We supply drive axes to a large manufacturer of packaging machines, which reopens our price every year. Its next range needs a compact AC servo motor with a holding brake and an absolute encoder. Some axes carry a hanging load: it must stay put when power fails, and the machine must know its position at switch-on without moving. The motor replaces others on existing machine plates and drives.

It is a middle-priced product. Cost weighs heavily once the ratings are met, and later savings must not disturb the interfaces. The maker has a general machine and press shop, moulding, casting, winding, finishing and electronics assembly, with suppliers for forgings, extrusions, sintered parts, rubber, magnets and standard parts.

| Need | Target or limit |
|---|---|
| Volume | 12,000 a year |
| Output | 400 W; 1.27 N·m at 3000 rpm, 3.82 N·m peak; 4500 rpm top |
| Drive | 200 V three-phase; 2.6 A, 8 A peak |
| Mounting | 80 mm square flange; pilot 70 h7 × 3; four 7 mm holes on a 90 mm circle, for M6 |
| Shaft | 14 h6 over at least 25 mm, its end 30 mm out; 5 × 5 × 16 key |
| Shaft load | 245 N radial anywhere along it; 68 N thrust either way |
| Bearing life | 20,000 h at rated speed and full shaft load |
| Brake | Holds 1.27 N·m unpowered; releases on 24 V less 10 %; play at most 1° |
| Position | 1024 pulses a turn; 12-bit angle at rest; turns counted on 3.6 V battery |
| Length behind mounting face | At most 155 mm |
| Height, axis to top of cable outlets | At most 65 mm |
| Mass with cables | At most 3.0 kg |
| Protection | IP55, except shaft opening and plugs |
| Cooling | Rated output in 40 °C air, on a bare aluminium plate 250 × 250 × 6 mm |
| Cables | Two, about 300 mm, with the drive's six-way and fifteen-way plugs |

**Design reasoning**

## What the shaft load does inside

The worst radial load is 245 N at the shaft's tip, 30 mm in front of the mounting face. With bearing centres 4.3 and 98.5 mm behind that face, the front bearing carries 245 × 128.5 / 94.2 = 334 N and the rear one 89 N. Thrust acts both ways, so one bearing must be fixed and the other preloaded.

## A body between four fixed bolts

The bolt circle decides the body's shape. A round 80 mm body leaves 5 mm from each bolt axis to the wall, so an M6 socket head would touch it, and there is no room for tie bolts outside the seals. A round 60 mm body clears the bolts, but torque goes with diameter squared times length. A 54 mm stack would have to be 30 × (74/54)² = 56 mm long, and the motor about 166 mm, over the limit.

I choose a cross: 80 mm over the flats, with lobes 51 mm wide. The relieved corners clear an M6 head by about 1.2 mm, and the lobes hold four M4 tie bolts on an 82 mm circle, outside the 74 mm bore.

## Turns between the drive's volts and amps

The stator has twelve teeth round an eight-pole rotor. The stack is 30 mm long, with a 37.5 mm bore and a 0.5 mm running gap. Taking an average gap field of 0.6 T, a pole carries about 0.26 mWb. Four coils of 70 turns in series per phase then give about 0.53 N·m/A.

- Rated torque takes 1.27/0.53 = 2.4 A, and peak torque 7.2 A. Staying within 2.6 A needs 0.55 T from hot magnets, still to be worked out; below that, the turns must go up.
- At 4500 rpm the motor generates 0.53/√3 × 471 = 144 V between phases.
- With 60 turns, peak torque would need 8.4 A, above the drive's limit. With 100 turns the motor would generate over 200 V.

The sixteen magnets are N42SH arcs on a C45 sleeve, in two rows stepped by 7.5°. That is half the 15° cogging period, so the rows' main cogging cancels. At 4500 rpm each 3.1 g magnet pulls outward with about 11 N, which the glue and a glass band hold.

## Getting the heat to the plate

The winding loses about 3 × 2.4² × 1.9 Ω = 33 W when cold, and 46 W at 121 °C. Air round the coils would insulate them, so filled epoxy embeds the end turns and fills the slots. The stack is shrunk into an aluminium frame. Bearing seals do not touch, to avoid their friction heat.

## Bearings that share a preload

The front bearing is a 6202, clamped by a pressed cover. Pull adds to the 80 N of a wave washer, so it sees 148 N of thrust and an equivalent load of about 455 N. At a rating of 7.8 kN that gives about 28,000 h. The slimmer 6002, rated at 5.85 kN, would reach only about 12,000 h.

The rear 6001 slides in its seat against the washer. As 80 N exceeds the 68 N push, the shaft does not shift through the front bearing's clearance. Heat lengthens the housing and takes about 6 N off the washer, so the margin is thin: 0.06 mm of length tolerance takes the rest, and a push could then narrow the encoder's gap. The washer must go up to about 100 N, which leaves about 22,000 h.

The C45 shaft sees 26 MPa of bending in its weakest section, the 14.6 mm relief under the front bearing's rear edge. Tripled for the notch, that is 78 MPa, against about 250 MPa in fatigue.

## A brake that holds without power

Six springs of 21 N clamp a lined disc between an armature and a fixed plate. Two faces at a mean radius of 23.75 mm hold 126 × 2 × 0.02375 × 0.35 = 2.1 N·m, and still 1.27 N·m at a friction of 0.212. A single face would need 252 N of spring at that friction, more than the 225 N I estimate for the hot coil at 21.6 V.

The brake sits between rotor and rear bearing. Behind that bearing, its dust would share a room with the code disc. The price is that the bearing must come off to change the brake.

The disc slides on a toothed hub. Play is 0.1/13.5 in the teeth plus 0.15/29.5 at the armature's guides, together 0.7°.

## Knowing the angle before moving

A plain incremental disc would have to turn to find its reference, and a braked axis cannot. The 45 mm glass disc therefore has ten Gray-code tracks beside its 1024 lines, read in quadrature as 4096 steps, or 12 bits. A ring magnet and two battery-fed latches count turns. The latches aren't modelled yet.

The reading gap is 0.2 mm, set with a feeler. Over about 110 mm the aluminium housing outgrows the steel shaft by 0.07 mm for a 60 °C rise, so heat opens the gap.

## Water, cables and plugs

O-rings of 1 mm cord lie in 0.8 mm of room at the three body joints and under the power gland. The top plate's gasket is squeezed from 1.5 to 1.2 mm. Every body screw stands outside the seals.

The power cable enters through a low gland with a split claw. The encoder cable leaves through a grommet, and a crimped square flange between the cover and the top plate takes its pull and twist. A moulded cover parts the 200 V board from the brake's cores and keeps all cores off the rotor. The brake plugs itself in as the rear bracket closes, so it has no loose lead.

## Tools that 12,000 a year can carry

Both brackets and the encoder cover are die-cast in A380, with 0.5 mm of stock on turned faces. The frame has one section from end to end, bolt ways included, so it is extruded in 6063 and bored. A cast frame would need about 0.6 mm of taper per side over its 59 mm.

Laminations, front cover, top plate and brake plates are stamped; insulators, the brake bobbin, gland and encoder carrier are moulded. Shaft, hubs and magnet body are turned. Bearings, O-rings, screws and plugs are catalogue parts, which can be tendered again at each price round.

## Closing the motor, and opening it again

The wound stator is shrunk into the frame and potted. The rotor is pressed into the front bracket, and held between centres while the frame comes down over its magnets. The rear bracket follows with its bearing and brake, then the four tie bolts and the bearing's circlip.

The encoder goes on as an aligned module, and its angle to the poles is stored in its logic board. Four screws open the cover for service; the cable's spare length lets the plug be pulled while the cover stands clear.

## Check against the brief

**Met by size:** flange, pilot, holes and shaft are as given. Length is 140 mm of 155 and height at the gland nut 57.3 mm of 65. Brake play is 0.7° of 1°. The cables are about 300 mm long, with the drive's plugs.

**Met by calculation:** speed, on the assumed gap field, 144 V of 200; radial shaft load; bearing fatigue life, 28,000 h against 20,000, or 22,000 h with the stronger washer. Mass is estimated at 2.7 kg with cables, against 3.0.

**To be tested:**
- Output on 2.6 A, with hot magnets.
- Cooling. I estimate 121 °C in the winding on the bare plate, against 130 °C for its insulators. That is a thin margin; if more current uses it up, the insulators must be PPS.
- Grease life at that heat, to be worked out from the maker's chart first, and the washer's force, which must stay above 68 N when warm.
- Brake holding, which needs a friction of about 0.22 once the linings have worn.
- Brake release. The estimated pull falls to 130 N once wear opens the gap to 0.3 mm, barely above the springs, so it needs a stronger coil, or shorter spacers before then. This brake is for holding, not for regular stops.
- IP55, and the encoder's signals and turn count.

**Not costed:** the price. The processes suit 12,000 a year, but the glass encoder and sixteen magnets are where I expect the yearly talks to press. Both lie inside, clear of the interfaces.

design.py (build123d, millimetres) builds the pieces and their assembly, and ends with product, the parts list, where each made piece names the folder of its shop programs. Its other words: bodies: what moves as one, the first standing still; joins: how the copies of a body hold; joints: a tree, each at 0 in the pose drawn; after: joints that move first; flexible: thin and springy; stops: copies that meet at the end of a range; springs: their two ends; cables: drawn only; order: each copy with the way it comes from, and how far; show: about six seconds of the product at work; stands: false if it is held, hung or bolted down; mounted: what a wall, door or bench holds; in_place: wound, tied or threaded where it sits; carries: the load of its use; yearly: how many are made in a year; spec: the ratings, loads, sizes and flows of such a product; drives: what moves each axis; tools: tool points with their payload. Part 1 of 3:

FILE: design.py
"""Flat 400 W AC servo motor with a holding brake and an absolute encoder.

Pieces on the motor's axis have z along it toward the rear and y toward the cable side.
Names that end in _Z are distances behind the mounting face; angles run from +x, seen from the rear.
"""
from functools import cache
from math import acos, ceil, cos, degrees, hypot, pi, radians, sin, tan

from build123d import *


# Threads and fits
PITCH = {2: 0.4, 3: 0.5, 4: 0.7}
TAP_DRILL = {2: 1.6, 3: 2.5, 4: 3.3}
CLEARANCE = {2: 2.4, 3: 3.4, 4: 4.5}
POINT = 140  # carbide drills
LEAD_IN = 0.5
EDGE = 0.3
STOCK = 0.5  # on the machined faces of die castings
DRAFT, PIN_DRAFT, CORE_DRAFT, POCKET_DRAFT = 0.6, 1, 1.5, 3

# Body
SIDE, LOBE, LOBE_R, RELIEF_R = 80, 51, 2.5, 6.5
FRAME_Z, BRACKET_Z, COVER_Z, END_Z = 11, 70, 102, 140
FRAME_L, BRACKET_L, COVER_L = BRACKET_Z - FRAME_Z, COVER_Z - BRACKET_Z, END_Z - COVER_Z
TIE_R, TIE_ANGLE, TIE_MOUTH = 41, 30.5, 4.6
TIE_L, TIE_HEAD, TIE_HOLE, TIE_SINK_D, TIE_SINK = 90, 7, 4.3, 7.2, 9  # ISO 4762 M4
DOWEL_D, DOWEL_L, DOWEL_PRESS, DOWEL_ANGLE = 4, 10, 0.02, 240
DOWEL_DRILL, DOWEL_DRILLED, DOWEL_PORT, DOWEL_SEAT = 3.8, 5.8, 3.5, 4.1
BORE, SPIGOT_PLAY, SPIGOT_L, SPIGOT_ID, SEAT_L = 74, 0.04, 4, 69.4, 4.3
RING_ID, RING_CORD = 72, 1  # O-rings on the three spigots
GROOVE_D, GROOVE_W, GROOVE_AT = 72.4, 1.3, 1.2
SPIGOT_R = (BORE - SPIGOT_PLAY) / 2
BODY_R = ceil(hypot(SIDE / 2 - LOBE_R, LOBE / 2 - LOBE_R) + LOBE_R)  # the circle that the lobes swing in

# Front bracket: 80 mm servo flange, pilot 70 h7, four holes on a 90 circle
FLANGE_T, FLANGE_R, FLANGE_EDGE = 8, 8, 1
PILOT_D, PILOT_H, RECESS_D = 69.98, 3, 48
BOLT_CIRCLE, BOLT_HOLE = 90, 7
FRONT_BEARING, FRONT_BEARING_Z = (15, 35, 11, 21.4, 0.6), -1.2  # 6202-2RZ C3: bore, outside, width, inner ring, edge
FRONT_BEARING_END = FRONT_BEARING_Z + FRONT_BEARING[2]
FRONT_BOSS_D, FRONT_BOSS_Z, FRONT_LIP_D, FRONT_WEB_Z = 47, 12.5, 31, 1.5
RIB, POCKET_R = 3, 1.5
BEARING_PLAY = 0.02  # H7 seats

# Front cover
CAP_D, CAP_T, CAP_BORE, CAP_BEND = 47, 0.8, 20, 0.6
CAP_STEPS = [(18.9, -FRONT_BEARING_Z), (15.5, 0.4)]  # radius at the foot, height
CAP_SCREW_R, CAP_SCREW_ANGLE, CAP_SCREW_L, CAP_TAP = 21, 90, 6, 6
CAP_NIP = 0.3  # the rim stands off the bracket, so that the screws clamp the bearing's outer ring

# Stator: 12 teeth, 70 turns of 0.53 wire each; 0.53 N m/A, 1.9 ohms a phase
STACK_Z, LAMINATIONS, LAMINATION_T, TEETH = 20, 60, 0.5, 12
STACK_L = LAMINATIONS * LAMINATION_T
STATOR_BORE, SHRINK_FIT, WELD_NOTCH, WELDS = 37.5, 0.1, 2, 4
TOOTH_W, TIP_X, YOKE_X, SLOT_MOUTH, SLOT_R, TOOTH_ANGLE = 5.6, 19.8, 33, 2.2, 0.3, 75
PAPER, LINER, TIP_LINER, LINER_L, SADDLE, CHEEK_H, LINER_DRAFT = 0.25, 0.95, 1.25, 6, 1.2, 5.6, 0.5
TIP_MARGIN, YOKE_MARGIN = 0.6, 1.3  # of the flanges beyond the coil, for 2.4 of creepage to the core
HALF_PITCH = 180 / TEETH
COIL_LEAD_X, COIL_LEAD_D, NEEDLE_GAP = (22.3, 30.3), 0.6, 1.6
POTTED_END = 4.6  # the resin beyond each end of the stack covers the end turns, and stays clear of the front spigot
BOARD_T, LEAD_HOLE = 1.6, 0.9
RING_BOARD_Z = STACK_Z + STACK_L + CHEEK_H
RING_BOARD_D, RING_BOARD_ID = 69, 40
PHASE_R, PHASE_ANGLE, PHASE_PITCH, PHASE_PIN, PHASE_HOLE = 26.8, 180, 4.2, 0.9, 1.1
PHASE_HEADER, PHASE_PLUG, PHASE_PLUG_H, PHASE_NOSE, PHASE_DEPTH = (12.4, 5.6, 5), (12.4, 7), 4, (10.8, 4), 3.5
PHASE_PINS = [PHASE_R + k * PHASE_PITCH for k in (1, 0, -1)]  # U, V, W
RING_FACE = RING_BOARD_Z + BOARD_T

# Board cover: it parts the 200 V copper from the brake's cores, and keeps all cores off the rotor
SHIELD_T, SHIELD_LIFT, SHIELD_RIM, COLLAR_ID, COLLAR_H = 1.2, 0.8, 1, 37.2, 11.2
FORK_R, FORK_L, FORK_H, NEST_WALL, NEST_H = 32, 4, 5, 1, 2.5
SHIELD_TOP = SHIELD_LIFT + SHIELD_T

# Frame
SEAM_Z, SEAM_W, SEAM_DEPTH, SEAM_CUTTER = 63.5, 0.4, 0.3, 12
EXTRUDED_BORE, END_TURN_BORE, GLAND_RIB_D, GLAND_RIB_Y, GLAND_TAP = 72.6, 73, 5, 36.5, 3.7
EARTH_R, EARTH_RIB, EARTH_RIB_Z, EARTH_Z, EARTH_SCREW_L, LUG_T, LUG_ANGLE = 31.5, 6, 59.5, 65, 5.3, 0.8, 105

# Rotor: two rows of magnets, stepped by half a cogging period
POLES, CORE_D, MAGNET_T, MAGNET_ARC, BAND_T, GLUE = 8, 30, 3, 32, 0.25, 0.02
MAGNET_ROWS, MAGNET_STEP = 2, 7.5
MAGNET_L = STACK_L / MAGNET_ROWS
CORE_BORE, CORE_PRESS, BALANCE_D, BALANCE_T = 17, 0.03, 35, 2.5

# Brake: six springs of 21 N, two faces at R23.8; 2.1 N m at a friction of 0.35, 1.27 at 0.21; coil 24 V, 77 ohms
BRAKE_D, BRAKE_PLAY, BRAKE_Z, YOKE_L, YOKE_BORE, BRAKE_PILOT = 67, 0.05, 94, 15.8, 18, 3
WELL_ID, WELL_D, WELL_L, LEAD_ANGLE, LEAD_SLOT_W, LEAD_SLOT_L = 34, 52, 12.5, 330, 6, 4.5
BRAKE_R, BRAKE_ANGLE, SPRINGS, SPRING_POCKET, SPRING_POCKET_L = 29.5, 30, 6, 5.2, 10
SPRING_WIRE, SPRING_D, SPRING_COILS, SPRING_FREE = 0.7, 5, 7, 15
AIR_GAP, ARMATURE_T, ARMATURE_D, ARMATURE_ID, GUIDE_W = 0.2, 2.8, 66.5, 21, 6.15
DISC_D, DISC_T, LINING_T, LINING_ID = 52, 1, 1.25, 43
PLATE_D, PLATE_T, PLATE_ID, SPACER_D, SPACER_ID = 68, 2.3, 32, 6, 3.2
NOTCH_FROM, NOTCH_W, NOTCH_R, BRAKE_DOWEL_L, BRAKE_DOWEL_ANGLE = 27, 7, 1, 20, 210
BOBBIN_L, BOBBIN_WALL, BOBBIN_PLAY, POTTING_T = 11.4, 1.1, 0.1, 0.8
MODULE, HUB_TEETH, BACKLASH, HUB_L, HUB_BORE = 1.5, 18, 0.1, 8.5, 14
HUB_KEY, HUB_KEY_L, HUB_KEY_SEAT = 4, 8, 2.5  # DIN 6885 A
POLE_Z = BRAKE_Z - YOKE_L
ARMATURE_Z = POLE_Z - AIR_GAP - ARMATURE_T
DISC_Z = ARMATURE_Z - LINING_T - DISC_T
SPACER_Z = DISC_Z - LINING_T
SPACER_L, PLATE_Z = POLE_Z - SPACER_Z, SPACER_Z - PLATE_T
BOBBIN_Z, SPRING_L = POLE_Z + WELL_L - BOBBIN_L, SPRING_POCKET_L + AIR_GAP
BRAKE_PITCH, BRAKE_PIN, BRAKE_LEAD_Z, BRAKE_LEAD_L = 2, 0.8, 2.3, 1
BRAKE_SOCKET, BRAKE_PLUG, BRAKE_DEPTH, BRAKE_FLOAT = (6.8, 8.4, 8.5), (4, 5.6), 4, 0.25
BRAKE_SOCKET_Z = RING_FACE + SHIELD_TOP
BRAKE_PLUG_Z = BRAKE_SOCKET_Z + BRAKE_SOCKET[2] - BRAKE_DEPTH + 0.5

# Rear bracket
REAR_BEARING, REAR_BEARING_Z = (12, 28, 8, 17.1, 0.3), 94.5  # 6001-2RZ C3
REAR_BEARING_END = REAR_BEARING_Z + REAR_BEARING[2]
WAVE_GAP, WAVE_FREE, WAVE_T, WAVE_D, WAVE_ID = 1.2, 2, 0.4, 27.6, 22  # 80 N of preload
REAR_WALL, REAR_BOSS_D, REAR_LIP_D, POST_D, POST_R, POST_ANGLE, POST_TAP = 4.5, 35, 22, 7, 26, 60, 5.5
LOBE_CORE_L = 18
CARRIER_Z = COVER_Z + SPIGOT_L

# Shaft: end 14 h6 x 30 with a JIS B 1301 key 5 x 5; bearing seats m5, key seats P9
SHAFT_D, SHAFT_OUT, COLLAR_Z, CENTRE_D, CENTRE_DRILL, CENTRE_L = 14, 30, -3, 3, 2, 4
KEY, KEY_L, KEY_SEAT, KEY_SET_BACK, KEY_ANGLE = 5, 16, 3, 0.5, 30
SHOULDER_D, NECK_D, HUB_Z, STUB_D, STUB_Z, FLAT_L, FLAT_DEPTH = 19, 16.4, 66, 8, 116, 8.5, 0.5
SEAT_PRESS, KEY_PRESS, SLIP, RELIEF_W, RELIEF_DEPTH = 0.01, 0.02, 0.02, 1.3, 0.2
CLIP_T, CLIP_GROOVE_W = 1, 1.1  # DIN 471
CLIPS = [(HUB_Z + HUB_L, 13.4), (REAR_BEARING_END, 11.5)]  # place, groove
SHAFT_STEPS = [  # diameter, from, to
    (SHAFT_D - 0.005, -SHAFT_OUT, COLLAR_Z),
    (FRONT_BEARING[0] + SEAT_PRESS, COLLAR_Z, FRONT_BEARING_END),
    (SHOULDER_D, FRONT_BEARING_END, STACK_Z - BALANCE_T),
    (CORE_BORE + CORE_PRESS, STACK_Z - BALANCE_T, STACK_Z + STACK_L + BALANCE_T + 1),
    (NECK_D, STACK_Z + STACK_L + BALANCE_T + 1, HUB_Z),
    (HUB_BORE - SLIP, HUB_Z, REAR_BEARING_Z),
    (REAR_BEARING[0] + SEAT_PRESS, REAR_BEARING_Z, REAR_BEARING_END + 2.5),
    (STUB_D - SLIP, REAR_BEARING_END + 2.5, STUB_Z),
]
SHAFT_GROOVES = [  # from, width, diameter: wheel reliefs and circlip grooves
    (FRONT_BEARING_END - RELIEF_W, RELIEF_W, FRONT_BEARING[0] - 2 * RELIEF_DEPTH),
    (REAR_BEARING_Z, RELIEF_W, REAR_BEARING[0] - 2 * RELIEF_DEPTH),
    *[(z, CLIP_GROOVE_W, d) for z, d in CLIPS],
]

# Encoder: 1024 lines and ten Gray-code tracks, read in parallel light across a gap of 0.2
CARRIER_D, CARRIER_WALL, CARRIER_H, CARRIER_PILOT, CARRIER_BORE, MOULDED_PLAY = 64, 2, 11, 1.5, 18, 0.2
PILLAR_D, PILLAR_R, PILLAR_ANGLE, INSERT_D, INSERT_L, STANDOFF_L = 8, 27.5, 30, 4, 4, 8
FEELER_ANGLE, FEELER_W, FEELER_H, ACCESS_D = 330, 8, 4, 6.2
TRACK_R, LAMP_D, LAMP_H, LAMP_FLANGE, LAMP_TUBE_D, LAMP_TUBE_H = 19, 7.2, 6.5, (8, 0.8), 10, 5.5
LAMP_PIN_R, LAMP_PITCH, LAMP_GUIDE, LAMP_GUIDE_H, LAMP_GUIDE_HOLE = 26.5, 2.54, (3.6, 6.2), 8, 1.2
CODE_D, CODE_T, READ_GAP, GRATING_T, ARRAY_W, ARRAY_T = 45, 1, 0.2, 0.5, 7, 1.5
CODE_HUB_Z, CODE_HUB_D, CODE_FLANGE_D, CODE_FLANGE_T, CODE_SPIGOT_D = 107, 15, 20, 1.5, 12
SET_SCREW_Z, SET_SCREW_L, COUNT_MAGNET_D, COUNT_MAGNET_T = 110, 4, 18, 1.5
SENSOR_Z = CARRIER_Z + CARRIER_H
CODE_Z = SENSOR_Z - ARRAY_T - GRATING_T - READ_GAP - CODE_T
LOGIC_Z = SENSOR_Z + BOARD_T + STANDOFF_L
LOGIC_FLAT, BOARD_HOLE = 20, 3.2
LINK_AT, LINK_PINS, LINK_PITCH, HEADER_H = (-12, -17), 6, 2, 3.5
SOCKET_R, SOCKET_ANGLE, SOCKET_SIZE, SOCKET_PITCH, SOCKET_DEPTH = 16.7, 330, (22, 4.1, 4.3), 1.25, 3  # JST GH
BOARD_PLUG, PLUG_GRIP, SOCKET_MOUTH = (20, 5.7, 2.8), 0.05, SOCKET_R + 2.45

# Encoder cover and top plate
COVER_WALL, COVER_EDGE, COVER_TOP = 3, 1.5, 39.3
COVER_SCREW_R, COVER_SCREW_ANGLE, COVER_SCREW_SEAT, COVER_SINK_D, COVER_TAP = 40, 60, 14, 5.9, 7
COVER_CORE_D, COVER_CORE_L, COVER_CORE_ANGLE = 5.2, 30, 32.2  # they pass clear of the top plate's threads
WINDOW, WINDOW_R, OUTLET_Z, GASKET_HOLE = (22, 10.2), 3.5, 122, (23, 20)
LID, LID_T, LID_R, LID_Z = (44, 37.5), 2.5, 1, 121.25
LID_SCREWS = [(x, z) for x in (14, -17) for z in (108.5, 135)]
LID_SCREW_L, LID_TAP, LID_HOLE, LID_SINK = 6, 4.6, 3.5, 5.5
GASKET_T, GASKET_W, GASKET_PLAY, GASKET_SEAT = 1.5, 2, 0.1, 1.2
GROMMET_HOLE, GROMMET_LIP, GROMMET_GRIP = 11, 2, 0.25
CLAMP_L, CLAMP_FLANGE, CLAMP_T, CLAMP_PLAY = 3, 14, 0.8, 0.2
CLAMP_SEAT = GROMMET_LIP - GROMMET_GRIP + CLAMP_T

# Gland and cables
GLAND_Z, GLAND_BASE, GLAND_BASE_H, GLAND_BASE_R, GLAND_SCREW_X, GLAND_SINK = 61.5, (21, 13), 5, 1.5, 8.2, 3.8
GLAND_THREAD, GLAND_PITCH, GLAND_H, GLAND_BORE = 11, 1, 11, 7.5
NUT_AF, NUT_HEX_H, NUT_H, NUT_R, NUT_LIFT, NUT_TURN = 14, 5, 10.3, 2.5, 7, 17
NUT_ROOF, NUT_TAP, NUT_CONE, BUSH_D, BUSH_L, BUSH_SEAT = 1, 5.5, 7, 9.9, 2.5, 2
CLAW_D, CLAW_L, CLAW_BITE, CLAW_SLIT = 9.8, 2.8, 0.25, 1.5
POWER_CABLE, ENCODER_CABLE = 7, 8
PHASE_WIRE, BRAKE_WIRE, SIGNAL_WIRE = 1.3, 1, 0.8
GLAND_RING, GLAND_GROOVE, GLAND_CORE_D, GLAND_CORES = 9, (11.3, 0.8), 2.4, (14.2, 7.6)
GLAND_HOLE, SLEEVE_D, SLEEVE_ID, SLEEVE_L, SHEATH_SEAT = 8.5, 8.4, 6.7, 3.7, 2
GLAND_Y, LID_Y = SIDE / 2, COVER_TOP
PLUG_PITCH, PLUG_BODY_L, PLUG_TOWER, PLUG_TOWER_L = 4.14, 14, 3.7, 9.6  # Mini-Universal MATE-N-LOK

ON_FLOOR = (Align.CENTER, Align.CENTER, Align.MIN)


def polar(r, angle):
    return r * cos(radians(angle)), r * sin(radians(angle))


def slope(angle):
    return tan(radians(angle))


def section(points, rounds=()):
    """Half section of a round piece, from (radius, z) corners; rounds are (corner's number, radius)."""
    with BuildSketch(Plane.XZ) as sketch:
        with BuildLine():
            Polyline(*points, close=True)
        make_face()
        for corner, radius in rounds:
            fillet(sketch.vertices().sort_by_distance((*points[corner], 0))[0], radius)
    return sketch.sketch


def tube(inner, outer, length, edge=0):
    """Half section of a ring that stands on z = 0, with its edges broken."""
    a, b = inner / 2, outer / 2
    if not edge:
        return section([(a, 0), (b, 0), (b, length), (a, length)])
    return section([(a + edge, 0), (b - edge, 0), (b, edge), (b, length - edge), (b - edge, length), (a + edge, length), (a, length - edge), (a, edge)])


def drilled_depth(size, depth):
    """Depth at full diameter of the core hole under a thread."""
    return depth + 2 * PITCH[size]


def blind_hole(d, depth, drill, drilled):
    """A tapped or reamed hole down from z = 0, with its drill's run-on and point."""
    with BuildPart() as hole:
        revolve(section([(0, 0), (d / 2, 0), (d / 2, -depth), (drill / 2, -depth), (drill / 2, -drilled), (0, -drilled - drill / 2 / slope(POINT / 2))]), Axis.Z)
    return hole.part


def tapped(size, depth):
    return blind_hole(size, depth, TAP_DRILL[size], drilled_depth(size, depth))


def dowel_hole():
    return blind_hole(DOWEL_D - DOWEL_PRESS, DOWEL_L / 2, DOWEL_DRILL, DOWEL_DRILLED)


def cored(d, depth, way):
    """A cast hole, d wide at z = 0, that narrows as it goes up or down."""
    with BuildPart() as pin:
        revolve(bore_cut([(d / 2, 0), (d / 2 - depth * slope(PIN_DRAFT), way * depth)]), Axis.Z)
    return pin.part


def cross():
    """The body's outline: a square with its corners relieved for the mounting bolts."""
    with BuildSketch() as sketch:
        Rectangle(SIDE, LOBE)
        Rectangle(LOBE, SIDE)
        corners = sketch.vertices().group_by(lambda v: round(v.X**2 + v.Y**2))
        fillet(corners[0], RELIEF_R)
        fillet(sketch.vertices().group_by(lambda v: round(v.X**2 + v.Y**2))[-1], LOBE_R)
    return sketch.sketch


def drafted(outline, z, height, angle):
    """An outline raised from z, with its walls leaning in; a negative height goes down."""
    base = Plane.XY.offset(z)
    with BuildPart() as prism:
        extrude(base * outline, height, dir=(0, 0, 1))
        draft(prism.faces().filter_by(Plane.XY, reverse=True), base if height > 0 else base.reverse(), angle)
    return prism.part


def spigot_contour(z, way):
    """A spigot that stands on the face at z, from its tip to its root."""
    tip = z + way * SPIGOT_L
    return [(SPIGOT_R - LEAD_IN * slope(30), tip), (SPIGOT_R, tip - way * LEAD_IN), (SPIGOT_R, z)]


def ring_groove(z, way):
    """Start and end of a spigot's O-ring groove."""
    return sorted((z + way * GROOVE_AT, z + way * (GROOVE_AT + GROOVE_W)))


def spigot_cut(z, way):
    """What the lathe takes off round a spigot: its end, its seat, its groove and the joint face."""
    tip, chamfered, root = spigot_contour(z, way)
    far, near = ring_groove(z, way)[::-way]
    beyond = tip[1] + way
    groove = [(SPIGOT_R, far), (GROOVE_D / 2, far), (GROOVE_D / 2, near), (SPIGOT_R, near)]
    return section([(0, beyond), (0, tip[1]), tip, chamfered, *groove, root, (SIDE, z), (SIDE, beyond)])


def seat_contour(z, way, depth):
    """The bore that takes a spigot, from its mouth at z inward."""
    return [(BORE / 2 + LEAD_IN * slope(30), z), (BORE / 2, z + way * LEAD_IN), (BORE / 2, z + way * depth)]


def bore_cut(contour, rounds=()):
    """All that lies inside a bored contour."""
    return section([(0, contour[0][1]), *contour, (0, contour[-1][1])], rounds)


def pockets(inner, ribs, angle, top, floor, posts=0):
    """Cored pockets between a hub, the spigot and radial ribs."""
    with BuildSketch() as plan:
        Circle(SPIGOT_ID / 2)
        Circle(inner / 2, mode=Mode.SUBTRACT)
        with PolarLocations(SIDE / 4, ribs, angle):
            Rectangle(SIDE / 2, RIB, mode=Mode.SUBTRACT)
        if posts:
            with PolarLocations(POST_R, ribs, angle):
                Circle(posts / 2, mode=Mode.SUBTRACT)
        fillet(plan.vertices(), POCKET_R + 0.7)
    with BuildPart() as cores:
        for face in plan.faces():
            add(drafted(face, top, floor - top, POCKET_DRAFT))
        fillet(cores.edges().group_by(Axis.Z)[0], POCKET_R - 0.5)
    return cores.part


# Housing

FRONT_SEAT_R = (FRONT_BEARING[1] + BEARING_PLAY) / 2
PILOT_CONTOUR = [(PILOT_D / 2 - LEAD_IN, -PILOT_H), (PILOT_D / 2, LEAD_IN - PILOT_H), (PILOT_D / 2, 0)]
FRONT_BORE_CONTOUR = [
    (RECESS_D / 2 + LEAD_IN, -PILOT_H), (RECESS_D / 2, LEAD_IN - PILOT_H), (RECESS_D / 2, CAP_NIP),
    (FRONT_SEAT_R + EDGE, CAP_NIP), (FRONT_SEAT_R, CAP_NIP + EDGE), (FRONT_SEAT_R, FRONT_BEARING_END),
    (FRONT_LIP_D / 2, FRONT_BEARING_END), (FRONT_LIP_D / 2, FRONT_BOSS_Z),
]


def cast_boss(r, root, tip):
    """A spigot or pilot as cast: drafted, with a fillet where it leaves the face at root."""
    foot, buried = r + abs(tip - root) * slope(POCKET_DRAFT), root - (tip - root) / SPIGOT_L
    return bore_cut([(r, tip), (foot, root), (foot + STOCK + 0.1, root), (foot + STOCK + 0.1, buried)], [(2, STOCK)])


@cache
def front_bracket_casting():
    pilot, recess, seat, lip = PILOT_D / 2 + STOCK, RECESS_D / 2 - STOCK, FRONT_SEAT_R - STOCK + 0.2, FRONT_LIP_D / 2 - STOCK
    shoulder, tip = FRONT_BEARING_END - STOCK, FRAME_Z + SPIGOT_L + STOCK
    with BuildSketch() as flange:
        RectangleRounded(SIDE, SIDE, FLANGE_R)
    with BuildPart() as part:
        add(drafted(flange.sketch, -STOCK, FLANGE_T + STOCK, CORE_DRAFT))
        fillet(part.edges().group_by(Axis.Z)[-1], FLANGE_EDGE)
        add(drafted(cross(), -STOCK, FRAME_Z + 2 * STOCK, CORE_DRAFT))
        revolve(cast_boss(pilot, -STOCK, -PILOT_H), Axis.Z)
        revolve(section([(0, -PILOT_H), (recess + 0.2, -PILOT_H), (recess, -STOCK), (0, -STOCK)], [(2, STOCK)]), Axis.Z, mode=Mode.SUBTRACT)
        revolve(cast_boss(BORE / 2 + STOCK, FRAME_Z + STOCK, tip), Axis.Z)
        revolve(bore_cut([(SPIGOT_ID / 2, FRONT_BOSS_Z), (SPIGOT_ID / 2 + 0.2, tip)]), Axis.Z, mode=Mode.SUBTRACT)
        add(pockets(FRONT_BOSS_D, 6, CAP_SCREW_ANGLE, FRONT_BOSS_Z, FRONT_WEB_Z), mode=Mode.SUBTRACT)
        revolve(bore_cut([(seat, -STOCK), (seat - 0.5, shoulder), (lip + 0.2, shoulder), (lip, FRONT_BOSS_Z)], [(2, STOCK)]), Axis.Z, mode=Mode.SUBTRACT)
        with Locations((0, 0, -STOCK)), PolarLocations(BOLT_CIRCLE / 2, 4, 45):
            Cone(BOLT_HOLE / 2 - STOCK, BOLT_HOLE / 2 - 2 * STOCK, FLANGE_T + STOCK, align=ON_FLOOR, mode=Mode.SUBTRACT)
        with Locations((0, 0, -STOCK)), PolarLocations(TIE_R, 4, TIE_ANGLE):
            add(cored(TAP_DRILL[4] - 0.2, FRAME_Z + 2 * STOCK, 1), mode=Mode.SUBTRACT)
        with Locations((0, 0, FRAME_Z + STOCK)), PolarLocations(TIE_R, 4, DOWEL_ANGLE):
            add(cored(DOWEL_DRILL - 0.2, DOWEL_DRILLED + STOCK, -1), mode=Mode.SUBTRACT)
    return part.part


def make_front_bracket():
    with BuildPart() as part:
        add(front_bracket_casting())
        revolve(section([*PILOT_CONTOUR, (SIDE, 0), (SIDE, -PILOT_H)]), Axis.Z, mode=Mode.SUBTRACT)
        chamfer(part.faces().filter_by(Plane.XY).sort_by(SortBy.AREA)[-1].outer_wire().edges(), EDGE)
        revolve(bore_cut(FRONT_BORE_CONTOUR), Axis.Z, mode=Mode.SUBTRACT)
        revolve(spigot_cut(FRAME_Z, 1), Axis.Z, mode=Mode.SUBTRACT)
        with PolarLocations(BOLT_CIRCLE / 2, 4, 45), Locations(Rot(180, 0, 0)):
            CounterSinkHole(BOLT_HOLE / 2, BOLT_HOLE / 2 + EDGE, counter_sink_angle=90)
        with PolarLocations(TIE_R, 4, TIE_ANGLE), Locations(Rot(180, 0, 0)):
            CounterSinkHole(4 / 2, TIE_MOUTH / 2, counter_sink_angle=90)
        with PolarLocations(CAP_SCREW_R, 3, CAP_SCREW_ANGLE), Locations(Rot(180, 0, 0)):
            add(tapped(2, CAP_TAP), mode=Mode.SUBTRACT)
        with Locations((*polar(TIE_R, DOWEL_ANGLE), FRAME_Z)):
            add(dowel_hole(), mode=Mode.SUBTRACT)
    return part.part


def cap_face(side):
    """One face of the front cover from rim to bore, as lines and arcs: side is 0 behind, 1 in front."""
    middle = CAP_BEND + CAP_T / 2
    foot, crest = middle + CAP_T * (0.5 - side), middle - CAP_T * (0.5 - side)
    r, z = CAP_D / 2, -CAP_T * side
    with BuildLine() as line:
        for start, height in CAP_STEPS:
            turn = degrees(acos(1 - height / (2 * middle)))
            knee = (start - foot * sin(radians(turn)), z - foot * (1 - cos(radians(turn))))
            end = start - 2 * middle * sin(radians(turn))
            Line((r, z), (start, z))
            RadiusArc((start, z), knee, -foot)
            RadiusArc(knee, (end, z - height), crest)
            r, z = end, z - height
        Line((r, z), (CAP_BORE / 2, z))
    return line.line


def make_front_cover():
    back, front = cap_face(0), cap_face(1)
    crown = -sum(height for _, height in CAP_STEPS)
    with BuildPart() as part:
        with BuildSketch(Plane.XZ):
            with BuildLine():
                add([back, front])
                Line((CAP_D / 2, 0), (CAP_D / 2, -CAP_T))
                Line((CAP_BORE / 2, crown), (CAP_BORE / 2, crown - CAP_T))
            make_face()
        revolve(axis=Axis.Z)
        with PolarLocations(CAP_SCREW_R, 3, CAP_SCREW_ANGLE):
            Hole(CLEARANCE[2] / 2)
    return part.part


FRAME_FRONT_CONTOUR = [
    *seat_contour(0, 1, STACK_Z + STACK_L - FRAME_Z),
    (END_TURN_BORE / 2, STACK_Z + STACK_L - FRAME_Z), (END_TURN_BORE / 2, EARTH_RIB_Z - FRAME_Z),
]
FRAME_REAR_CONTOUR = seat_contour(FRAME_L, -1, BRACKET_Z - EARTH_Z)


def frame_profile():
    """The extrusion: a bore with ribs for the earth screw and the gland's screws, and a port in each lobe's corner."""
    with BuildSketch() as bore:
        Circle(EXTRUDED_BORE / 2)
        SlotCenterPoint((SIDE / 2, 0), (EARTH_R, 0), EARTH_RIB, mode=Mode.SUBTRACT)
        with Locations((0, GLAND_RIB_Y)), GridLocations(2 * GLAND_SCREW_X, 0, 2, 1):
            Circle(GLAND_RIB_D / 2, mode=Mode.SUBTRACT)
        fillet(bore.vertices().group_by(lambda v: round(hypot(v.X, v.Y), 1))[-1], POCKET_R)
    with BuildSketch() as sketch:
        add(cross())
        add(bore.sketch, mode=Mode.SUBTRACT)
        with PolarLocations(TIE_R, 4, TIE_ANGLE):
            Circle(CLEARANCE[4] / 2, mode=Mode.SUBTRACT)
        with PolarLocations(TIE_R, 4, DOWEL_ANGLE):
            Circle(DOWEL_PORT / 2, mode=Mode.SUBTRACT)
    return sketch.sketch


def frame_seam():
    """A fine groove round the frame; it runs out under the gland's foot, short of its seal."""
    with BuildSketch() as sketch:
        Circle(BODY_R + 1)
        add(offset(cross(), -SEAM_DEPTH, mode=Mode.PRIVATE), mode=Mode.SUBTRACT)
        Rectangle(GLAND_BASE[0], SIDE, align=(Align.CENTER, Align.MIN), mode=Mode.SUBTRACT)
        with Locations((0, SIDE / 2 - SEAM_DEPTH + SEAM_CUTTER / 2)), GridLocations(GLAND_BASE[0], 0, 2, 1):
            Circle(SEAM_CUTTER / 2)
    return sketch.sketch


def make_frame():
    top = Plane((0, SIDE / 2, GLAND_Z - FRAME_Z), x_dir=(1, 0, 0), z_dir=(0, 1, 0))
    with BuildPart() as part:
        extrude(frame_profile(), FRAME_L)
        revolve(bore_cut(FRAME_FRONT_CONTOUR), Axis.Z, mode=Mode.SUBTRACT)
        revolve(bore_cut(FRAME_REAR_CONTOUR), Axis.Z, mode=Mode.SUBTRACT)
        extrude(Plane.XY.offset(SEAM_Z - FRAME_Z) * frame_seam(), SEAM_W / 2, both=True, mode=Mode.SUBTRACT)
        with Locations(polar(TIE_R, DOWEL_ANGLE)), Locations(Rot(180, 0, 0), Pos(0, 0, FRAME_L)):
            Hole(DOWEL_SEAT / 2, DOWEL_DRILLED)
        with Locations((EARTH_R, 0, EARTH_Z - FRAME_Z)):
            Hole(3 / 2, EARTH_Z - EARTH_RIB_Z)
        with Locations(top):
            CounterSinkHole(GLAND_HOLE / 2, GLAND_HOLE / 2 + EDGE, SIDE / 8, 90)
            with GridLocations(2 * GLAND_SCREW_X, 0, 2, 1):
                add(tapped(2, GLAND_TAP), mode=Mode.SUBTRACT)
    return part.part


BRAKE_SEAT, REAR_SEAT_R = BRAKE_Z - BRACKET_Z, (REAR_BEARING[1] + BEARING_PLAY) / 2
REAR_LIP = REAR_BEARING_END + WAVE_GAP - BRACKET_Z
REAR_BORE_CONTOUR = [
    (BRAKE_D / 2, BRAKE_SEAT - BRAKE_PILOT), (BRAKE_D / 2, BRAKE_SEAT),
    (REAR_SEAT_R + LEAD_IN, BRAKE_SEAT), (REAR_SEAT_R, BRAKE_SEAT + LEAD_IN), (REAR_SEAT_R, REAR_LIP),
    (REAR_LIP_D / 2, REAR_LIP), (REAR_LIP_D / 2, BRACKET_L + SPIGOT_L),
]


def rear_bracket_room():
    """The cored room for the brake and the rear bearing; a cone leads the brake into its seat."""
    front, rear, ledge = -SPIGOT_L - STOCK, BRACKET_L + SPIGOT_L + STOCK, BRAKE_SEAT - BRAKE_PILOT
    mouth, pilot, seat, lip = SPIGOT_ID / 2 + 0.2, BRAKE_D / 2 - STOCK, REAR_SEAT_R - STOCK + 0.2, REAR_LIP_D / 2 - STOCK
    return section([
        (0, front), (mouth, front), (mouth - (ledge - front) * slope(CORE_DRAFT), ledge), (pilot, ledge + 3 * STOCK), (pilot, BRAKE_SEAT - STOCK),
        (seat, BRAKE_SEAT - STOCK), (seat - 0.5, REAR_LIP - STOCK), (lip + 0.2, REAR_LIP - STOCK), (lip, rear), (0, rear),
    ], [(2, POCKET_R - 0.5), (4, STOCK), (6, STOCK)])


@cache
def rear_bracket_casting():
    front, rear = -SPIGOT_L - STOCK, BRACKET_L + SPIGOT_L + STOCK
    with BuildPart() as part:
        add(drafted(cross(), -STOCK, BRACKET_L + 2 * STOCK, DRAFT))
        for root, tip in ((-STOCK, front), (BRACKET_L + STOCK, rear)):
            revolve(cast_boss(BORE / 2 + STOCK, root, tip), Axis.Z)
        revolve(rear_bracket_room(), Axis.Z, mode=Mode.SUBTRACT)
        add(pockets(REAR_BOSS_D, 3, POST_ANGLE, rear, BRAKE_SEAT + REAR_WALL, POST_D), mode=Mode.SUBTRACT)
        with Locations((0, 0, -STOCK)):
            with PolarLocations(TIE_R, 4, TIE_ANGLE):
                add(cored(TIE_HOLE - 0.3, BRACKET_L + 2 * STOCK, 1), mode=Mode.SUBTRACT)
            with PolarLocations(TIE_R, 4, DOWEL_ANGLE):
                add(cored(DOWEL_DRILL - 0.1, LOBE_CORE_L, 1), mode=Mode.SUBTRACT)
        with Locations((0, 0, BRACKET_L + STOCK)), PolarLocations(COVER_SCREW_R, 4, COVER_SCREW_ANGLE):
            add(cored(TAP_DRILL[3], COVER_TAP, -1), mode=Mode.SUBTRACT)
    return part.part


def make_rear_bracket():
    with BuildPart() as part:
        add(rear_bracket_casting())
        revolve(spigot_cut(0, -1), Axis.Z, mode=Mode.SUBTRACT)
        revolve(spigot_cut(BRACKET_L, 1), Axis.Z, mode=Mode.SUBTRACT)
        revolve(bore_cut(REAR_BORE_CONTOUR), Axis.Z, mode=Mode.SUBTRACT)
        with Locations((0, 0, BRACKET_L)):
            with PolarLocations(TIE_R, 4, TIE_ANGLE):
                CounterBoreHole(TIE_HOLE / 2, TIE_SINK_D / 2, TIE_SINK)
            with PolarLocations(COVER_SCREW_R, 4, COVER_SCREW_ANGLE):
                add(tapped(3, COVER_TAP), mode=Mode.SUBTRACT)
            with PolarLocations(BRAKE_R, 3, BRAKE_ANGLE):
                Hole(CLEARANCE[3] / 2)
            with Locations(polar(BRAKE_R, BRAKE_DOWEL_ANGLE)):
                Hole((DOWEL_D - DOWEL_PRESS) / 2)
        with Locations((0, 0, BRACKET_L + SPIGOT_L)), PolarLocations(POST_R, 3, POST_ANGLE):
            add(tapped(3, POST_TAP), mode=Mode.SUBTRACT)
        with Locations(polar(TIE_R, DOWEL_ANGLE)), Locations(Rot(180, 0, 0)):
            add(dowel_hole(), mode=Mode.SUBTRACT)
    return part.part


COVER_CONTOUR = seat_contour(0, 1, SEAT_L)


def cover_room():
    """The cored room for the encoder."""
    seat, step, roof = BORE / 2 - STOCK, SEAT_L - STOCK, COVER_L - COVER_WALL
    wall = SPIGOT_ID / 2
    contour = [(seat + 0.2, -STOCK), (seat, step), (wall, step), (wall - (roof - step) * slope(CORE_DRAFT), roof)]
    return bore_cut(contour, [(2, STOCK), (4, POCKET_R)])


@cache
def encoder_cover_casting():
    depth = COVER_L - COVER_SCREW_SEAT
    with BuildPart() as part:
        add(drafted(cross(), -STOCK, COVER_L + STOCK, DRAFT))
        fillet(part.edges().group_by(Axis.Z)[-1], COVER_EDGE)
        revolve(cover_room(), Axis.Z, mode=Mode.SUBTRACT)
        with Locations((0, 0, COVER_SCREW_SEAT)), PolarLocations(COVER_SCREW_R, 4, COVER_SCREW_ANGLE):
            Cone(COVER_SINK_D / 2, COVER_SINK_D / 2 + depth * slope(PIN_DRAFT), depth, align=ON_FLOOR, mode=Mode.SUBTRACT)
        with Locations((0, 0, -STOCK)):
            with PolarLocations(COVER_SCREW_R, 4, COVER_SCREW_ANGLE):
                add(cored(CLEARANCE[3] - 0.2, COVER_SCREW_SEAT + STOCK, 1), mode=Mode.SUBTRACT)
            with PolarLocations(TIE_R, 4, COVER_CORE_ANGLE):
                add(cored(COVER_CORE_D, COVER_CORE_L, 1), mode=Mode.SUBTRACT)
    return part.part


def round_window(margin):
    """Length, width and corner radius of an outline that runs round the gasket's opening."""
    return GASKET_HOLE[0] + 2 * margin, GASKET_HOLE[1] + 2 * margin, WINDOW_R + margin


COVER_POCKETS = [  # outline, depth: the window for the plug, the seat of the cable clamp's flange, and the gasket's seat
    ((*WINDOW, WINDOW_R), SIDE / 5),
    ((CLAMP_FLANGE + CLAMP_PLAY, CLAMP_FLANGE + CLAMP_PLAY, WINDOW_R), CLAMP_SEAT),
    (round_window(GASKET_W + GASKET_PLAY), GASKET_SEAT),
]


def make_encoder_cover():
    top = Plane((0, COVER_TOP, 0), x_dir=(1, 0, 0), z_dir=(0, 1, 0))
    with BuildPart() as part:
        add(encoder_cover_casting())
        split(bisect_by=Plane.XY)
        split(bisect_by=top, keep=Keep.BOTTOM)
        revolve(bore_cut(COVER_CONTOUR), Axis.Z, mode=Mode.SUBTRACT)
        with PolarLocations(COVER_SCREW_R, 4, COVER_SCREW_ANGLE):
            Hole(CLEARANCE[3] / 2)
        for outline, depth in COVER_POCKETS:
            with BuildSketch(top), Locations((0, COVER_Z - OUTLET_Z)):
                RectangleRounded(*outline)
            extrude(amount=-depth, mode=Mode.SUBTRACT)
        with Locations(top), Locations([(x, COVER_Z - z) for x, z in LID_SCREWS]):
            add(tapped(3, LID_TAP), mode=Mode.SUBTRACT)
    return part.part


LID_HOLES, OUTLET = [(x, LID_Z - z) for x, z in LID_SCREWS], (0, LID_Z - OUTLET_Z)


def make_top_plate():
    with BuildPart() as part:
        with BuildSketch():
            RectangleRounded(*LID, LID_R)
            with Locations(OUTLET):
                Circle(GROMMET_HOLE / 2, mode=Mode.SUBTRACT)
        extrude(amount=LID_T)
        with Locations((0, 0, LID_T)), Locations(LID_HOLES):
            CounterSinkHole(LID_HOLE / 2, LID_SINK / 2, counter_sink_angle=90)
    return part.part


def make_plate_gasket():
    with BuildPart() as part:
        with BuildSketch():
            RectangleRounded(*round_window(GASKET_W))
            RectangleRounded(*round_window(0), mode=Mode.SUBTRACT)
        extrude(amount=GASKET_T)
    return part.part


def make_gland_base():
    """A foot with a threaded neck above, and below a sleeve that lines the frame's hole."""
    bore, sleeve, (groove, depth) = GLAND_BORE / 2, SLEEVE_D / 2, GLAND_GROOVE
    with BuildPart() as part:
        with BuildSketch():
            RectangleRounded(*GLAND_BASE, GLAND_BASE_R)
        extrude(amount=GLAND_BASE_H, taper=1)
        fillet(part.edges().group_by(Axis.Z)[-1], EDGE)
        Cylinder(GLAND_THREAD / 2, GLAND_H, align=ON_FLOOR)
        chamfer(part.edges().group_by(Axis.Z)[-1], EDGE)
        Cylinder(groove / 2, depth, align=ON_FLOOR, mode=Mode.SUBTRACT)
        revolve(bore_cut([(sleeve, depth), (sleeve - SLEEVE_L * slope(DRAFT), -SLEEVE_L)], [(2, EDGE)]), Axis.Z)
        revolve(bore_cut([
            (SLEEVE_ID / 2 + (SLEEVE_L + SHEATH_SEAT) * slope(DRAFT), -SLEEVE_L), (SLEEVE_ID / 2, SHEATH_SEAT),
            (bore, SHEATH_SEAT), (bore + (GLAND_H - SHEATH_SEAT) * slope(DRAFT), GLAND_H),
        ]), Axis.Z, mode=Mode.SUBTRACT)
        with Locations((0, 0, GLAND_BASE_H)), GridLocations(2 * GLAND_SCREW_X, 0, 2, 1):
            CounterSinkHole(CLEARANCE[2] / 2, GLAND_SINK / 2, counter_sink_angle=90)
        with GridLocations(*GLAND_CORES, 2, 2):
            Hole(GLAND_CORE_D / 2, GLAND_BASE_H - 2)
    return part.part


NUT_CORE_R, NUT_THROAT = (GLAND_THREAD - GLAND_PITCH) / 2, NUT_H - NUT_ROOF
CLAW_Z = GLAND_H + BUSH_SEAT


def gland_nut_moulding():
    """The cone under its crown closes the claw."""
    dome, bore = NUT_AF / 2 - 0.1, GLAND_BORE / 2
    with BuildSketch() as hexagon:
        RegularPolygon(NUT_AF / 2, 6, major_radius=False)
        fillet(hexagon.vertices(), 1)
    with BuildPart() as part:
        add(drafted(hexagon.sketch, 0, NUT_HEX_H, DRAFT))
        revolve(section([(NUT_AF / 2, NUT_HEX_H), (NUT_AF, NUT_HEX_H), (NUT_AF, NUT_HEX_H - NUT_AF / 2 * slope(30))]), Axis.Z, mode=Mode.SUBTRACT)
        revolve(section([(0, NUT_HEX_H), (dome, NUT_HEX_H), (dome - 0.1, NUT_H), (0, NUT_H)], [(2, NUT_R)]), Axis.Z)
        revolve(bore_cut([
            (NUT_CORE_R + 0.8, 0), (NUT_CORE_R + NUT_CONE * slope(DRAFT), 0.7), (NUT_CORE_R, NUT_CONE), (bore, NUT_THROAT), (bore, NUT_H),
        ]), Axis.Z, mode=Mode.SUBTRACT)
    return part.part


def make_gland_nut():
    with BuildPart() as part:
        add(gland_nut_moulding())
        Cylinder(GLAND_THREAD / 2, NUT_TAP, align=ON_FLOOR, mode=Mode.SUBTRACT)
    return part.part


def make_gland_bush():
    with BuildPart() as part:
        revolve(tube(POWER_CABLE, BUSH_D, BUSH_L, EDGE), Axis.Z)
    return part.part


CLAW_TOOTH = CLAW_L / 2


def make_gland_claw():
    """A split ring, as the nut's cone closes it: its tooth is sunk in the sheath, and its foot presses on the bush."""
    foot, bore, lean = CLAW_D / 2, POWER_CABLE / 2, (NUT_CORE_R - GLAND_BORE / 2) / (NUT_THROAT - NUT_CONE)
    knee = NUT_LIFT + NUT_CONE - CLAW_Z + (NUT_CORE_R - foot) / lean
    with BuildPart() as part:
        revolve(section([
            (bore, 0), (foot, 0), (foot, knee), (foot - (CLAW_L - knee) * lean, CLAW_L),
            (bore - CLAW_BITE / 2, CLAW_L), (bore - CLAW_BITE, CLAW_TOOTH), (bore, CLAW_TOOTH - CLAW_BITE),
        ]), Axis.Z)
        Box(CLAW_D, CLAW_SLIT, CLAW_L, align=(Align.MIN, Align.CENTER, Align.MIN), mode=Mode.SUBTRACT)
    return part.part


# Stator

def slot_outline():
    """One slot, about +x, from inside the bore round to the other side."""
    def beside_tooth(x, y):
        p = Vector(x, -y).rotate(Axis.Z, HALF_PITCH)
        return p.X, p.Y

    mouth, inside = SLOT_MOUTH / 2, STATOR_BORE / 2 - 1
    tip = (TIP_X - mouth * sin(radians(HALF_PITCH))) / cos(radians(HALF_PITCH))
    side = [(inside, mouth), (tip, mouth), beside_tooth(TIP_X, TOOTH_W / 2), beside_tooth(YOKE_X, TOOTH_W / 2)]
    return [*side, (YOKE_X / cos(radians(HALF_PITCH)), 0), *[(x, -y) for x, y in side[::-1]]]


def make_lamination():
    with BuildSketch() as slot:
        Polygon(*slot_outline()[::-1], align=None)
        fillet(slot.vertices(), SLOT_R)
    with BuildPart() as part:
        with BuildSketch():
            Circle((BORE + SHRINK_FIT) / 2)
            Circle(STATOR_BORE / 2, mode=Mode.SUBTRACT)
            with PolarLocations(0, TEETH, TOOTH_ANGLE + HALF_PITCH):
                add(slot.sketch, mode=Mode.SUBTRACT)
            with PolarLocations(BORE / 2, WELDS, TOOTH_ANGLE):
                Circle(WELD_NOTCH / 2, mode=Mode.SUBTRACT)
        extrude(amount=LAMINATION_T)
    return part.part


WINDING_IN, WINDING_OUT, WINDING_Y = TIP_X + PAPER + TIP_LINER, YOKE_X - PAPER - LINER, TOOTH_W / 2 + PAPER + LINER


def slot_room(x):
    """Half the width that a tooth's winding may take at x, so that the winding needle passes between two coils."""
    return x * slope(HALF_PITCH) - NEEDLE_GAP / 2


def paper_outline(inset):
    """One slot's wall, about +x, set in from the iron; it runs on over the tooth tips to the needle's way."""
    tip, back, flank = TIP_X + inset, YOKE_X - inset, TOOTH_W / 2 + inset
    side = [Vector(x, -y).rotate(Axis.Z, HALF_PITCH) for x, y in ((tip, slot_room(tip)), (tip, flank), (back, flank))]
    return [*[(p.X, p.Y) for p in side], (back / cos(radians(HALF_PITCH)), 0), *[(p.X, -p.Y) for p in side[::-1]]]

def make_slot_liner():
    """One sheet lines both flanks and the yoke of a slot, through the whole stack."""
    with BuildPart() as part:
        with BuildSketch():
            with BuildLine():
                faces = [FilletPolyline(*paper_outline(inset), radius=SLOT_R + PAPER - inset) for inset in (0, PAPER)]
                for end in (0, 1):
                    Line(*[face @ end for face in faces])
            make_face()
        extrude(amount=STACK_L, dir=(0, 0, 1))
    return part.part


BACK_FLANGE = WINDING_OUT * slope(HALF_PITCH) - MOULDED_PLAY


def insulator_flanges():
    """The two flanges that a coil lies between, seen along the axis."""
    near = WINDING_IN - TIP_LINER
    with BuildSketch() as sketch:
        Polygon(*[(x, side * slot_room(x)) for x, side in ((near, -1), (WINDING_IN, -1), (WINDING_IN, 1), (near, 1))], align=None)
        with Locations((WINDING_OUT + LINER / 2, 0)):
            Rectangle(LINER, 2 * BACK_FLANGE)
    return sketch.sketch


def make_tooth_insulator():
    """A saddle over one end of a tooth, which lies along x; its legs lap over the slot liners."""
    near, far, flank = WINDING_IN - TIP_LINER, WINDING_OUT + LINER, WINDING_Y - LINER
    with BuildPart() as part:
        with BuildSketch(Plane.XY.rotated((180, 0, 0))) as legs:
            channel = [(WINDING_OUT, BACK_FLANGE), (WINDING_OUT, WINDING_Y), (WINDING_IN, WINDING_Y), (WINDING_IN, slot_room(WINDING_IN))]
            Polygon((near, flank), (far, flank), (far, BACK_FLANGE), *channel, (near, slot_room(near)), align=None)
            fillet(legs.vertices().group_by(Axis.Y)[0], SLOT_R)
        extrude(amount=LINER_L, taper=LINER_DRAFT)
        mirror(about=Plane.XZ)
        extrude(insulator_flanges(), CHEEK_H, taper=LINER_DRAFT)
        with BuildSketch(Plane.YZ.offset(near + LINER / 2)) as saddle:
            Rectangle(2 * WINDING_Y, SADDLE, align=(Align.CENTER, Align.MIN))
            fillet(saddle.vertices().group_by(Axis.Y)[-1], LINER)
        extrude(amount=far - near - LINER)
    return part.part


def make_coil():
    """The winding of one tooth, about the middle of the stack, with its start and finish; it stays inside the insulator's flanges."""
    height, widest = STACK_L + 2 * SADDLE, BACK_FLANGE - YOKE_MARGIN
    rise, knee = WINDING_IN + 1.5 * TIP_MARGIN, (widest + NEEDLE_GAP / 2) / slope(HALF_PITCH)
    with BuildPart() as part:
        for x, half in ((WINDING_IN, slot_room(WINDING_IN) - TIP_MARGIN), (rise, slot_room(rise)), (knee, widest), (WINDING_OUT, widest)):
            build = half - WINDING_Y
            with BuildSketch(Plane.YZ.offset(x)):
                RectangleRounded(2 * (WINDING_Y + build), height + 2 * build, LINER + build)
        loft(ruled=True)
        with BuildSketch(Plane.YZ):
            RectangleRounded(2 * WINDING_Y, height, LINER)
        extrude(amount=YOKE_X, mode=Mode.SUBTRACT)
        with BuildSketch(Plane.XY.offset(height / 2 + 0.5)), Locations([(x, 0) for x in COIL_LEAD_X]):
            Circle(COIL_LEAD_D / 2)
        extrude(amount=CHEEK_H - SADDLE + BOARD_T)
    return part.part


def wound_tooth():
    """The room that a coil, its leads and its two insulators take in the resin, about the middle of the stack; it has no draft"""
    coil, legs = make_coil(), Plane.XY.offset(STACK_L / 2 - LINER_L)
    with BuildPart() as room:
        with BuildSketch(Plane.YZ.offset(WINDING_IN)):
            RectangleRounded(2 * WINDING_Y, STACK_L + 2 * SADDLE, LINER)
            Rectangle(2 * WINDING_Y, STACK_L - 2 * LINER_L, mode=Mode.SUBTRACT)
        extrude(amount=WINDING_OUT - WINDING_IN)
        flanges = extrude(legs * insulator_flanges(), LINER_L + CHEEK_H)
        mirror(flanges, Plane.XY)
        add(coil)
        with BuildSketch(Plane.XY.offset(STACK_L / 2)), Locations([(x, 0) for x in COIL_LEAD_X]):
            Rectangle(LEAD_HOLE, LEAD_HOLE)
        extrude(amount=CHEEK_H)
    return room.part


def make_stator_potting():
    """Resin that fills the slots and embeds the end turns, and so leads the coils' heat to the frame; the stack begins at z = 0."""
    inside, front, rear = STATOR_BORE / 2, -POTTED_END, STACK_L + POTTED_END
    lined, tooth = paper_outline(PAPER), wound_tooth()
    with BuildSketch() as slot:
        Polygon((inside - 1, lined[-1][1]), *lined[::-1], (inside - 1, lined[0][1]), align=None)
        fillet(slot.vertices().filter_by(lambda v: abs(v.Y) > NEEDLE_GAP or v.X > YOKE_X), SLOT_R)
    with BuildPart() as part:
        revolve(section([(inside, front), (BORE / 2, front), (BORE / 2, STACK_L), (END_TURN_BORE / 2, STACK_L), (END_TURN_BORE / 2, rear), (inside, rear)]), Axis.Z)
        with BuildSketch():
            Circle(BORE)
            with PolarLocations(0, TEETH, TOOTH_ANGLE + HALF_PITCH):
                add(slot.sketch, mode=Mode.SUBTRACT)
        extrude(amount=STACK_L, mode=Mode.SUBTRACT)
        with Locations((0, 0, STACK_L / 2)), PolarLocations(0, TEETH, TOOTH_ANGLE):
            add(tooth, mode=Mode.SUBTRACT)
    return part.part


def make_connection_board():
    with BuildPart() as part:
        with BuildSketch():
            Circle(RING_BOARD_D / 2)
            Circle(RING_BOARD_ID / 2, mode=Mode.SUBTRACT)
            for x in COIL_LEAD_X:
                with PolarLocations(x, TEETH, TOOTH_ANGLE):
                    Circle(LEAD_HOLE / 2, mode=Mode.SUBTRACT)
            with Locations([polar(r, PHASE_ANGLE) for r in PHASE_PINS]):
                Circle(PHASE_HOLE / 2, mode=Mode.SUBTRACT)
        extrude(amount=BOARD_T)
    return part.part


def make_board_cover():
    """It stands on the board at z = 0: a lid with a collar round the rotor, a fork for the frame's earth rib, and a nest for the brake socket."""
    bore, collar, rim = COLLAR_ID / 2, (RING_BOARD_ID - MOULDED_PLAY) / 2, RING_BOARD_D / 2
    lean, top, nest = (COLLAR_H + BOARD_T) * slope(DRAFT), Plane.XY.offset(SHIELD_TOP), [size + MOULDED_PLAY for size in BRAKE_SOCKET[:2]]
    with BuildPart() as part:
        revolve(section([
            (bore, -BOARD_T), (collar, -BOARD_T), (collar, SHIELD_LIFT), (rim - SHIELD_RIM, SHIELD_LIFT), (rim - SHIELD_RIM, 0), (rim, 0),
            (rim, SHIELD_TOP), (collar, SHIELD_TOP), (collar - lean, COLLAR_H), (bore + lean, COLLAR_H),
        ], [(7, EDGE)]), Axis.Z)
        with BuildSketch(top), Locations((FORK_R, 0)), GridLocations(0, EARTH_RIB + MOULDED_PLAY + SHIELD_T, 1, 2):
            Rectangle(FORK_L, SHIELD_T)
        prongs = extrude(amount=FORK_H, taper=DRAFT)
        chamfer(prongs.edges().group_by(Axis.Z)[-1].filter_by(Axis.X).sort_by(Axis.Y)[1:3], LEAD_IN)
        with BuildSketch(top), PolarLocations(BRAKE_R, 1, LEAD_ANGLE):
            RectangleRounded(nest[0] + 2 * NEST_WALL, nest[1] + 2 * NEST_WALL, NEST_WALL)
            Rectangle(*nest, mode=Mode.SUBTRACT)
        extrude(amount=NEST_H)
        with BuildSketch(), PolarLocations(PHASE_R, 1, PHASE_ANGLE):
            Rectangle(PHASE_HEADER[0] + MOULDED_PLAY, PHASE_HEADER[1] + MOULDED_PLAY)
        extrude(amount=SHIELD_TOP, mode=Mode.SUBTRACT)
    return part.part


# Rotor

def shaft_contour(steps=SHAFT_STEPS):
    """The shaft's outline from the output end to the encoder end, with a lead-in on each step."""
    points = [(steps[0][0] / 2 - LEAD_IN, -SHAFT_OUT), (steps[0][0] / 2, LEAD_IN - SHAFT_OUT)]
    for (before, _, z), (after, _, _) in zip(steps, steps[1:]):
        (small, large), way = sorted((before / 2, after / 2)), 1 if after > before else -1
        edge = EDGE / 3 if z == COLLAR_Z else EDGE  # the collar stops the load's hub
        shoulder = [(small, z), (large - edge, z), (large, z + way * edge)] if large - small > 2 * edge else [(small, z), (large, z + way * LEAD_IN)]
        points += shoulder[::way]
    points += [(steps[-1][0] / 2, STUB_Z - LEAD_IN), (steps[-1][0] / 2 - LEAD_IN, STUB_Z)]
    return points


KEY_SEAT_END = KEY_SET_BACK + KEY_L - SHAFT_OUT


def make_shaft():
    contour, cone = shaft_contour(), (CENTRE_D - CENTRE_DRILL) / 2 / slope(30)
    centre = [(CENTRE_D / 2, 0), (CENTRE_DRILL / 2, cone), (CENTRE_DRILL / 2, CENTRE_L), (0, CENTRE_L + CENTRE_DRILL / 2 / slope(POINT / 2))]
    with BuildPart() as part:
        revolve(section([*[(r, z - SHAFT_OUT) for r, z in centre[::-1]], *contour, *[(r, STUB_Z - z) for r, z in centre]]), Axis.Z)
        for start, width, d in SHAFT_GROOVES:
            revolve(section([(d / 2, start), (SHOULDER_D, start), (SHOULDER_D, start + width), (d / 2, start + width)]), Axis.Z, mode=Mode.SUBTRACT)
        with BuildSketch(Plane.YZ.offset(SHAFT_D / 2 - KEY_SEAT)), Locations((0, KEY_SEAT_END - KEY_L)):
            SlotOverall(2 * KEY_L, KEY - KEY_PRESS, rotation=90)
        extrude(amount=KEY, mode=Mode.SUBTRACT)
        with BuildSketch(Plane.YZ.offset(HUB_BORE / 2 - HUB_KEY_SEAT)), Locations((0, HUB_Z + HUB_L / 2)):
            SlotOverall(HUB_KEY_L, HUB_KEY - KEY_PRESS, rotation=90)
        extrude(amount=HUB_KEY, mode=Mode.SUBTRACT)
        with Locations((FLAT_DEPTH - STUB_D / 2, 0, STUB_Z)):
            Box(STUB_D, STUB_D, FLAT_L, align=(Align.MAX, Align.CENTER, Align.MAX), mode=Mode.SUBTRACT)
    return part.part


def make_rotor_core():
    with BuildPart() as part:
        revolve(tube(CORE_BORE, CORE_D, STACK_L, LEAD_IN), Axis.Z)
    return part.part


def make_balance_ring():
    with BuildPart() as part:
        revolve(tube(CORE_BORE, BALANCE_D, BALANCE_T), Axis.Z)
    return part.part


def make_magnet():
    with BuildPart() as part:
        revolve(tube(CORE_D + 2 * GLUE, CORE_D + 2 * MAGNET_T, MAGNET_L), Axis.Z, MAGNET_ARC)
    return part.part


def make_magnet_band():
    with BuildPart() as part:
        revolve(tube(CORE_D + 2 * MAGNET_T, CORE_D + 2 * (MAGNET_T + BAND_T), STACK_L), Axis.Z)
    return part.part


# Brake

def make_magnet_body():
    with BuildPart() as part:
        revolve(tube(YOKE_BORE, BRAKE_D - BRAKE_PLAY, YOKE_L, LEAD_IN), Axis.Z)
        revolve(tube(WELL_ID, WELL_D, WELL_L), Axis.Z, mode=Mode.SUBTRACT)
        with BuildSketch(), PolarLocations((WELL_ID + WELL_D) / 4, 1, LEAD_ANGLE):
            Rectangle(BRAKE_D / 2, LEAD_SLOT_W, align=(Align.MIN, Align.CENTER))
        extrude(amount=LEAD_SLOT_L, mode=Mode.SUBTRACT)
        with PolarLocations(BRAKE_R, SPRINGS):
            Hole(SPRING_POCKET / 2, SPRING_POCKET_L)
        with PolarLocations(BRAKE_R, 3, BRAKE_ANGLE):
            Hole(3 / 2)
        with Locations(polar(BRAKE_R, BRAKE_DOWEL_ANGLE)):
            Hole(DOWEL_SEAT / 2)
    return part.part


BOBBIN_BORE_R, BOBBIN_RIM_R = WELL_ID / 2 + BOBBIN_PLAY, WELL_D / 2 - BOBBIN_PLAY
BARREL_R = BOBBIN_BORE_R + BOBBIN_WALL


def make_brake_bobbin():
    rim = BOBBIN_WALL - (BOBBIN_RIM_R - BARREL_R) * slope(PIN_DRAFT)
    with BuildPart() as part:
        revolve(section([
            (BOBBIN_BORE_R, 0), (BOBBIN_RIM_R, 0), (BOBBIN_RIM_R, rim), (BARREL_R, BOBBIN_WALL), (BARREL_R, BOBBIN_L - BOBBIN_WALL),
            (BOBBIN_RIM_R, BOBBIN_L - rim), (BOBBIN_RIM_R, BOBBIN_L), (BOBBIN_BORE_R + BOBBIN_L * slope(DRAFT), BOBBIN_L),
        ], [(3, EDGE), (4, EDGE)]), Axis.Z)
    return part.part


def brake_leads(z):
    """The two ends of the brake coil, along +x from the winding into the plug."""
    start, end = BOBBIN_RIM_R - 1, BRAKE_R - BRAKE_PLUG[0] / 2 + BRAKE_LEAD_L
    with BuildPart() as leads:
        with BuildSketch(Plane.YZ.offset(start)), Locations((0, z)), GridLocations(BRAKE_PITCH, 0, 2, 1):
            Circle(COIL_LEAD_D / 2)
        extrude(amount=end - start)
    return leads.part


def make_brake_coil():
    with BuildPart() as part:
        revolve(tube(2 * BARREL_R, 2 * (BOBBIN_RIM_R - 0.4), BOBBIN_L - 2 * BOBBIN_WALL, EDGE), Axis.Z)
        add(brake_leads(BRAKE_LEAD_Z - BOBBIN_WALL))
    return part.part


def make_potting():
    """It closes the coil's well, and fills the lead slot round the plug."""
    depth = POLE_Z + LEAD_SLOT_L - BOBBIN_Z + POTTING_T
    with BuildPart() as part:
        revolve(tube(WELL_D, BRAKE_D - 2 * LEAD_IN, depth), Axis.Z)
        Box(BRAKE_D, LEAD_SLOT_W, depth, align=(Align.MIN, Align.CENTER, Align.MIN), mode=Mode.INTERSECT)
        revolve(tube(WELL_ID, WELL_D, POTTING_T), Axis.Z)
        extrude(Pos(BRAKE_R, 0) * keyed(BRAKE_PLUG), depth, mode=Mode.SUBTRACT)
        add(brake_leads(POTTING_T + BRAKE_LEAD_Z), mode=Mode.SUBTRACT)
    return part.part


def make_brake_spring():
    with BuildPart() as part:
        revolve(tube(SPRING_D - 2 * SPRING_WIRE, SPRING_D, SPRING_L), Axis.Z)
    return part.part
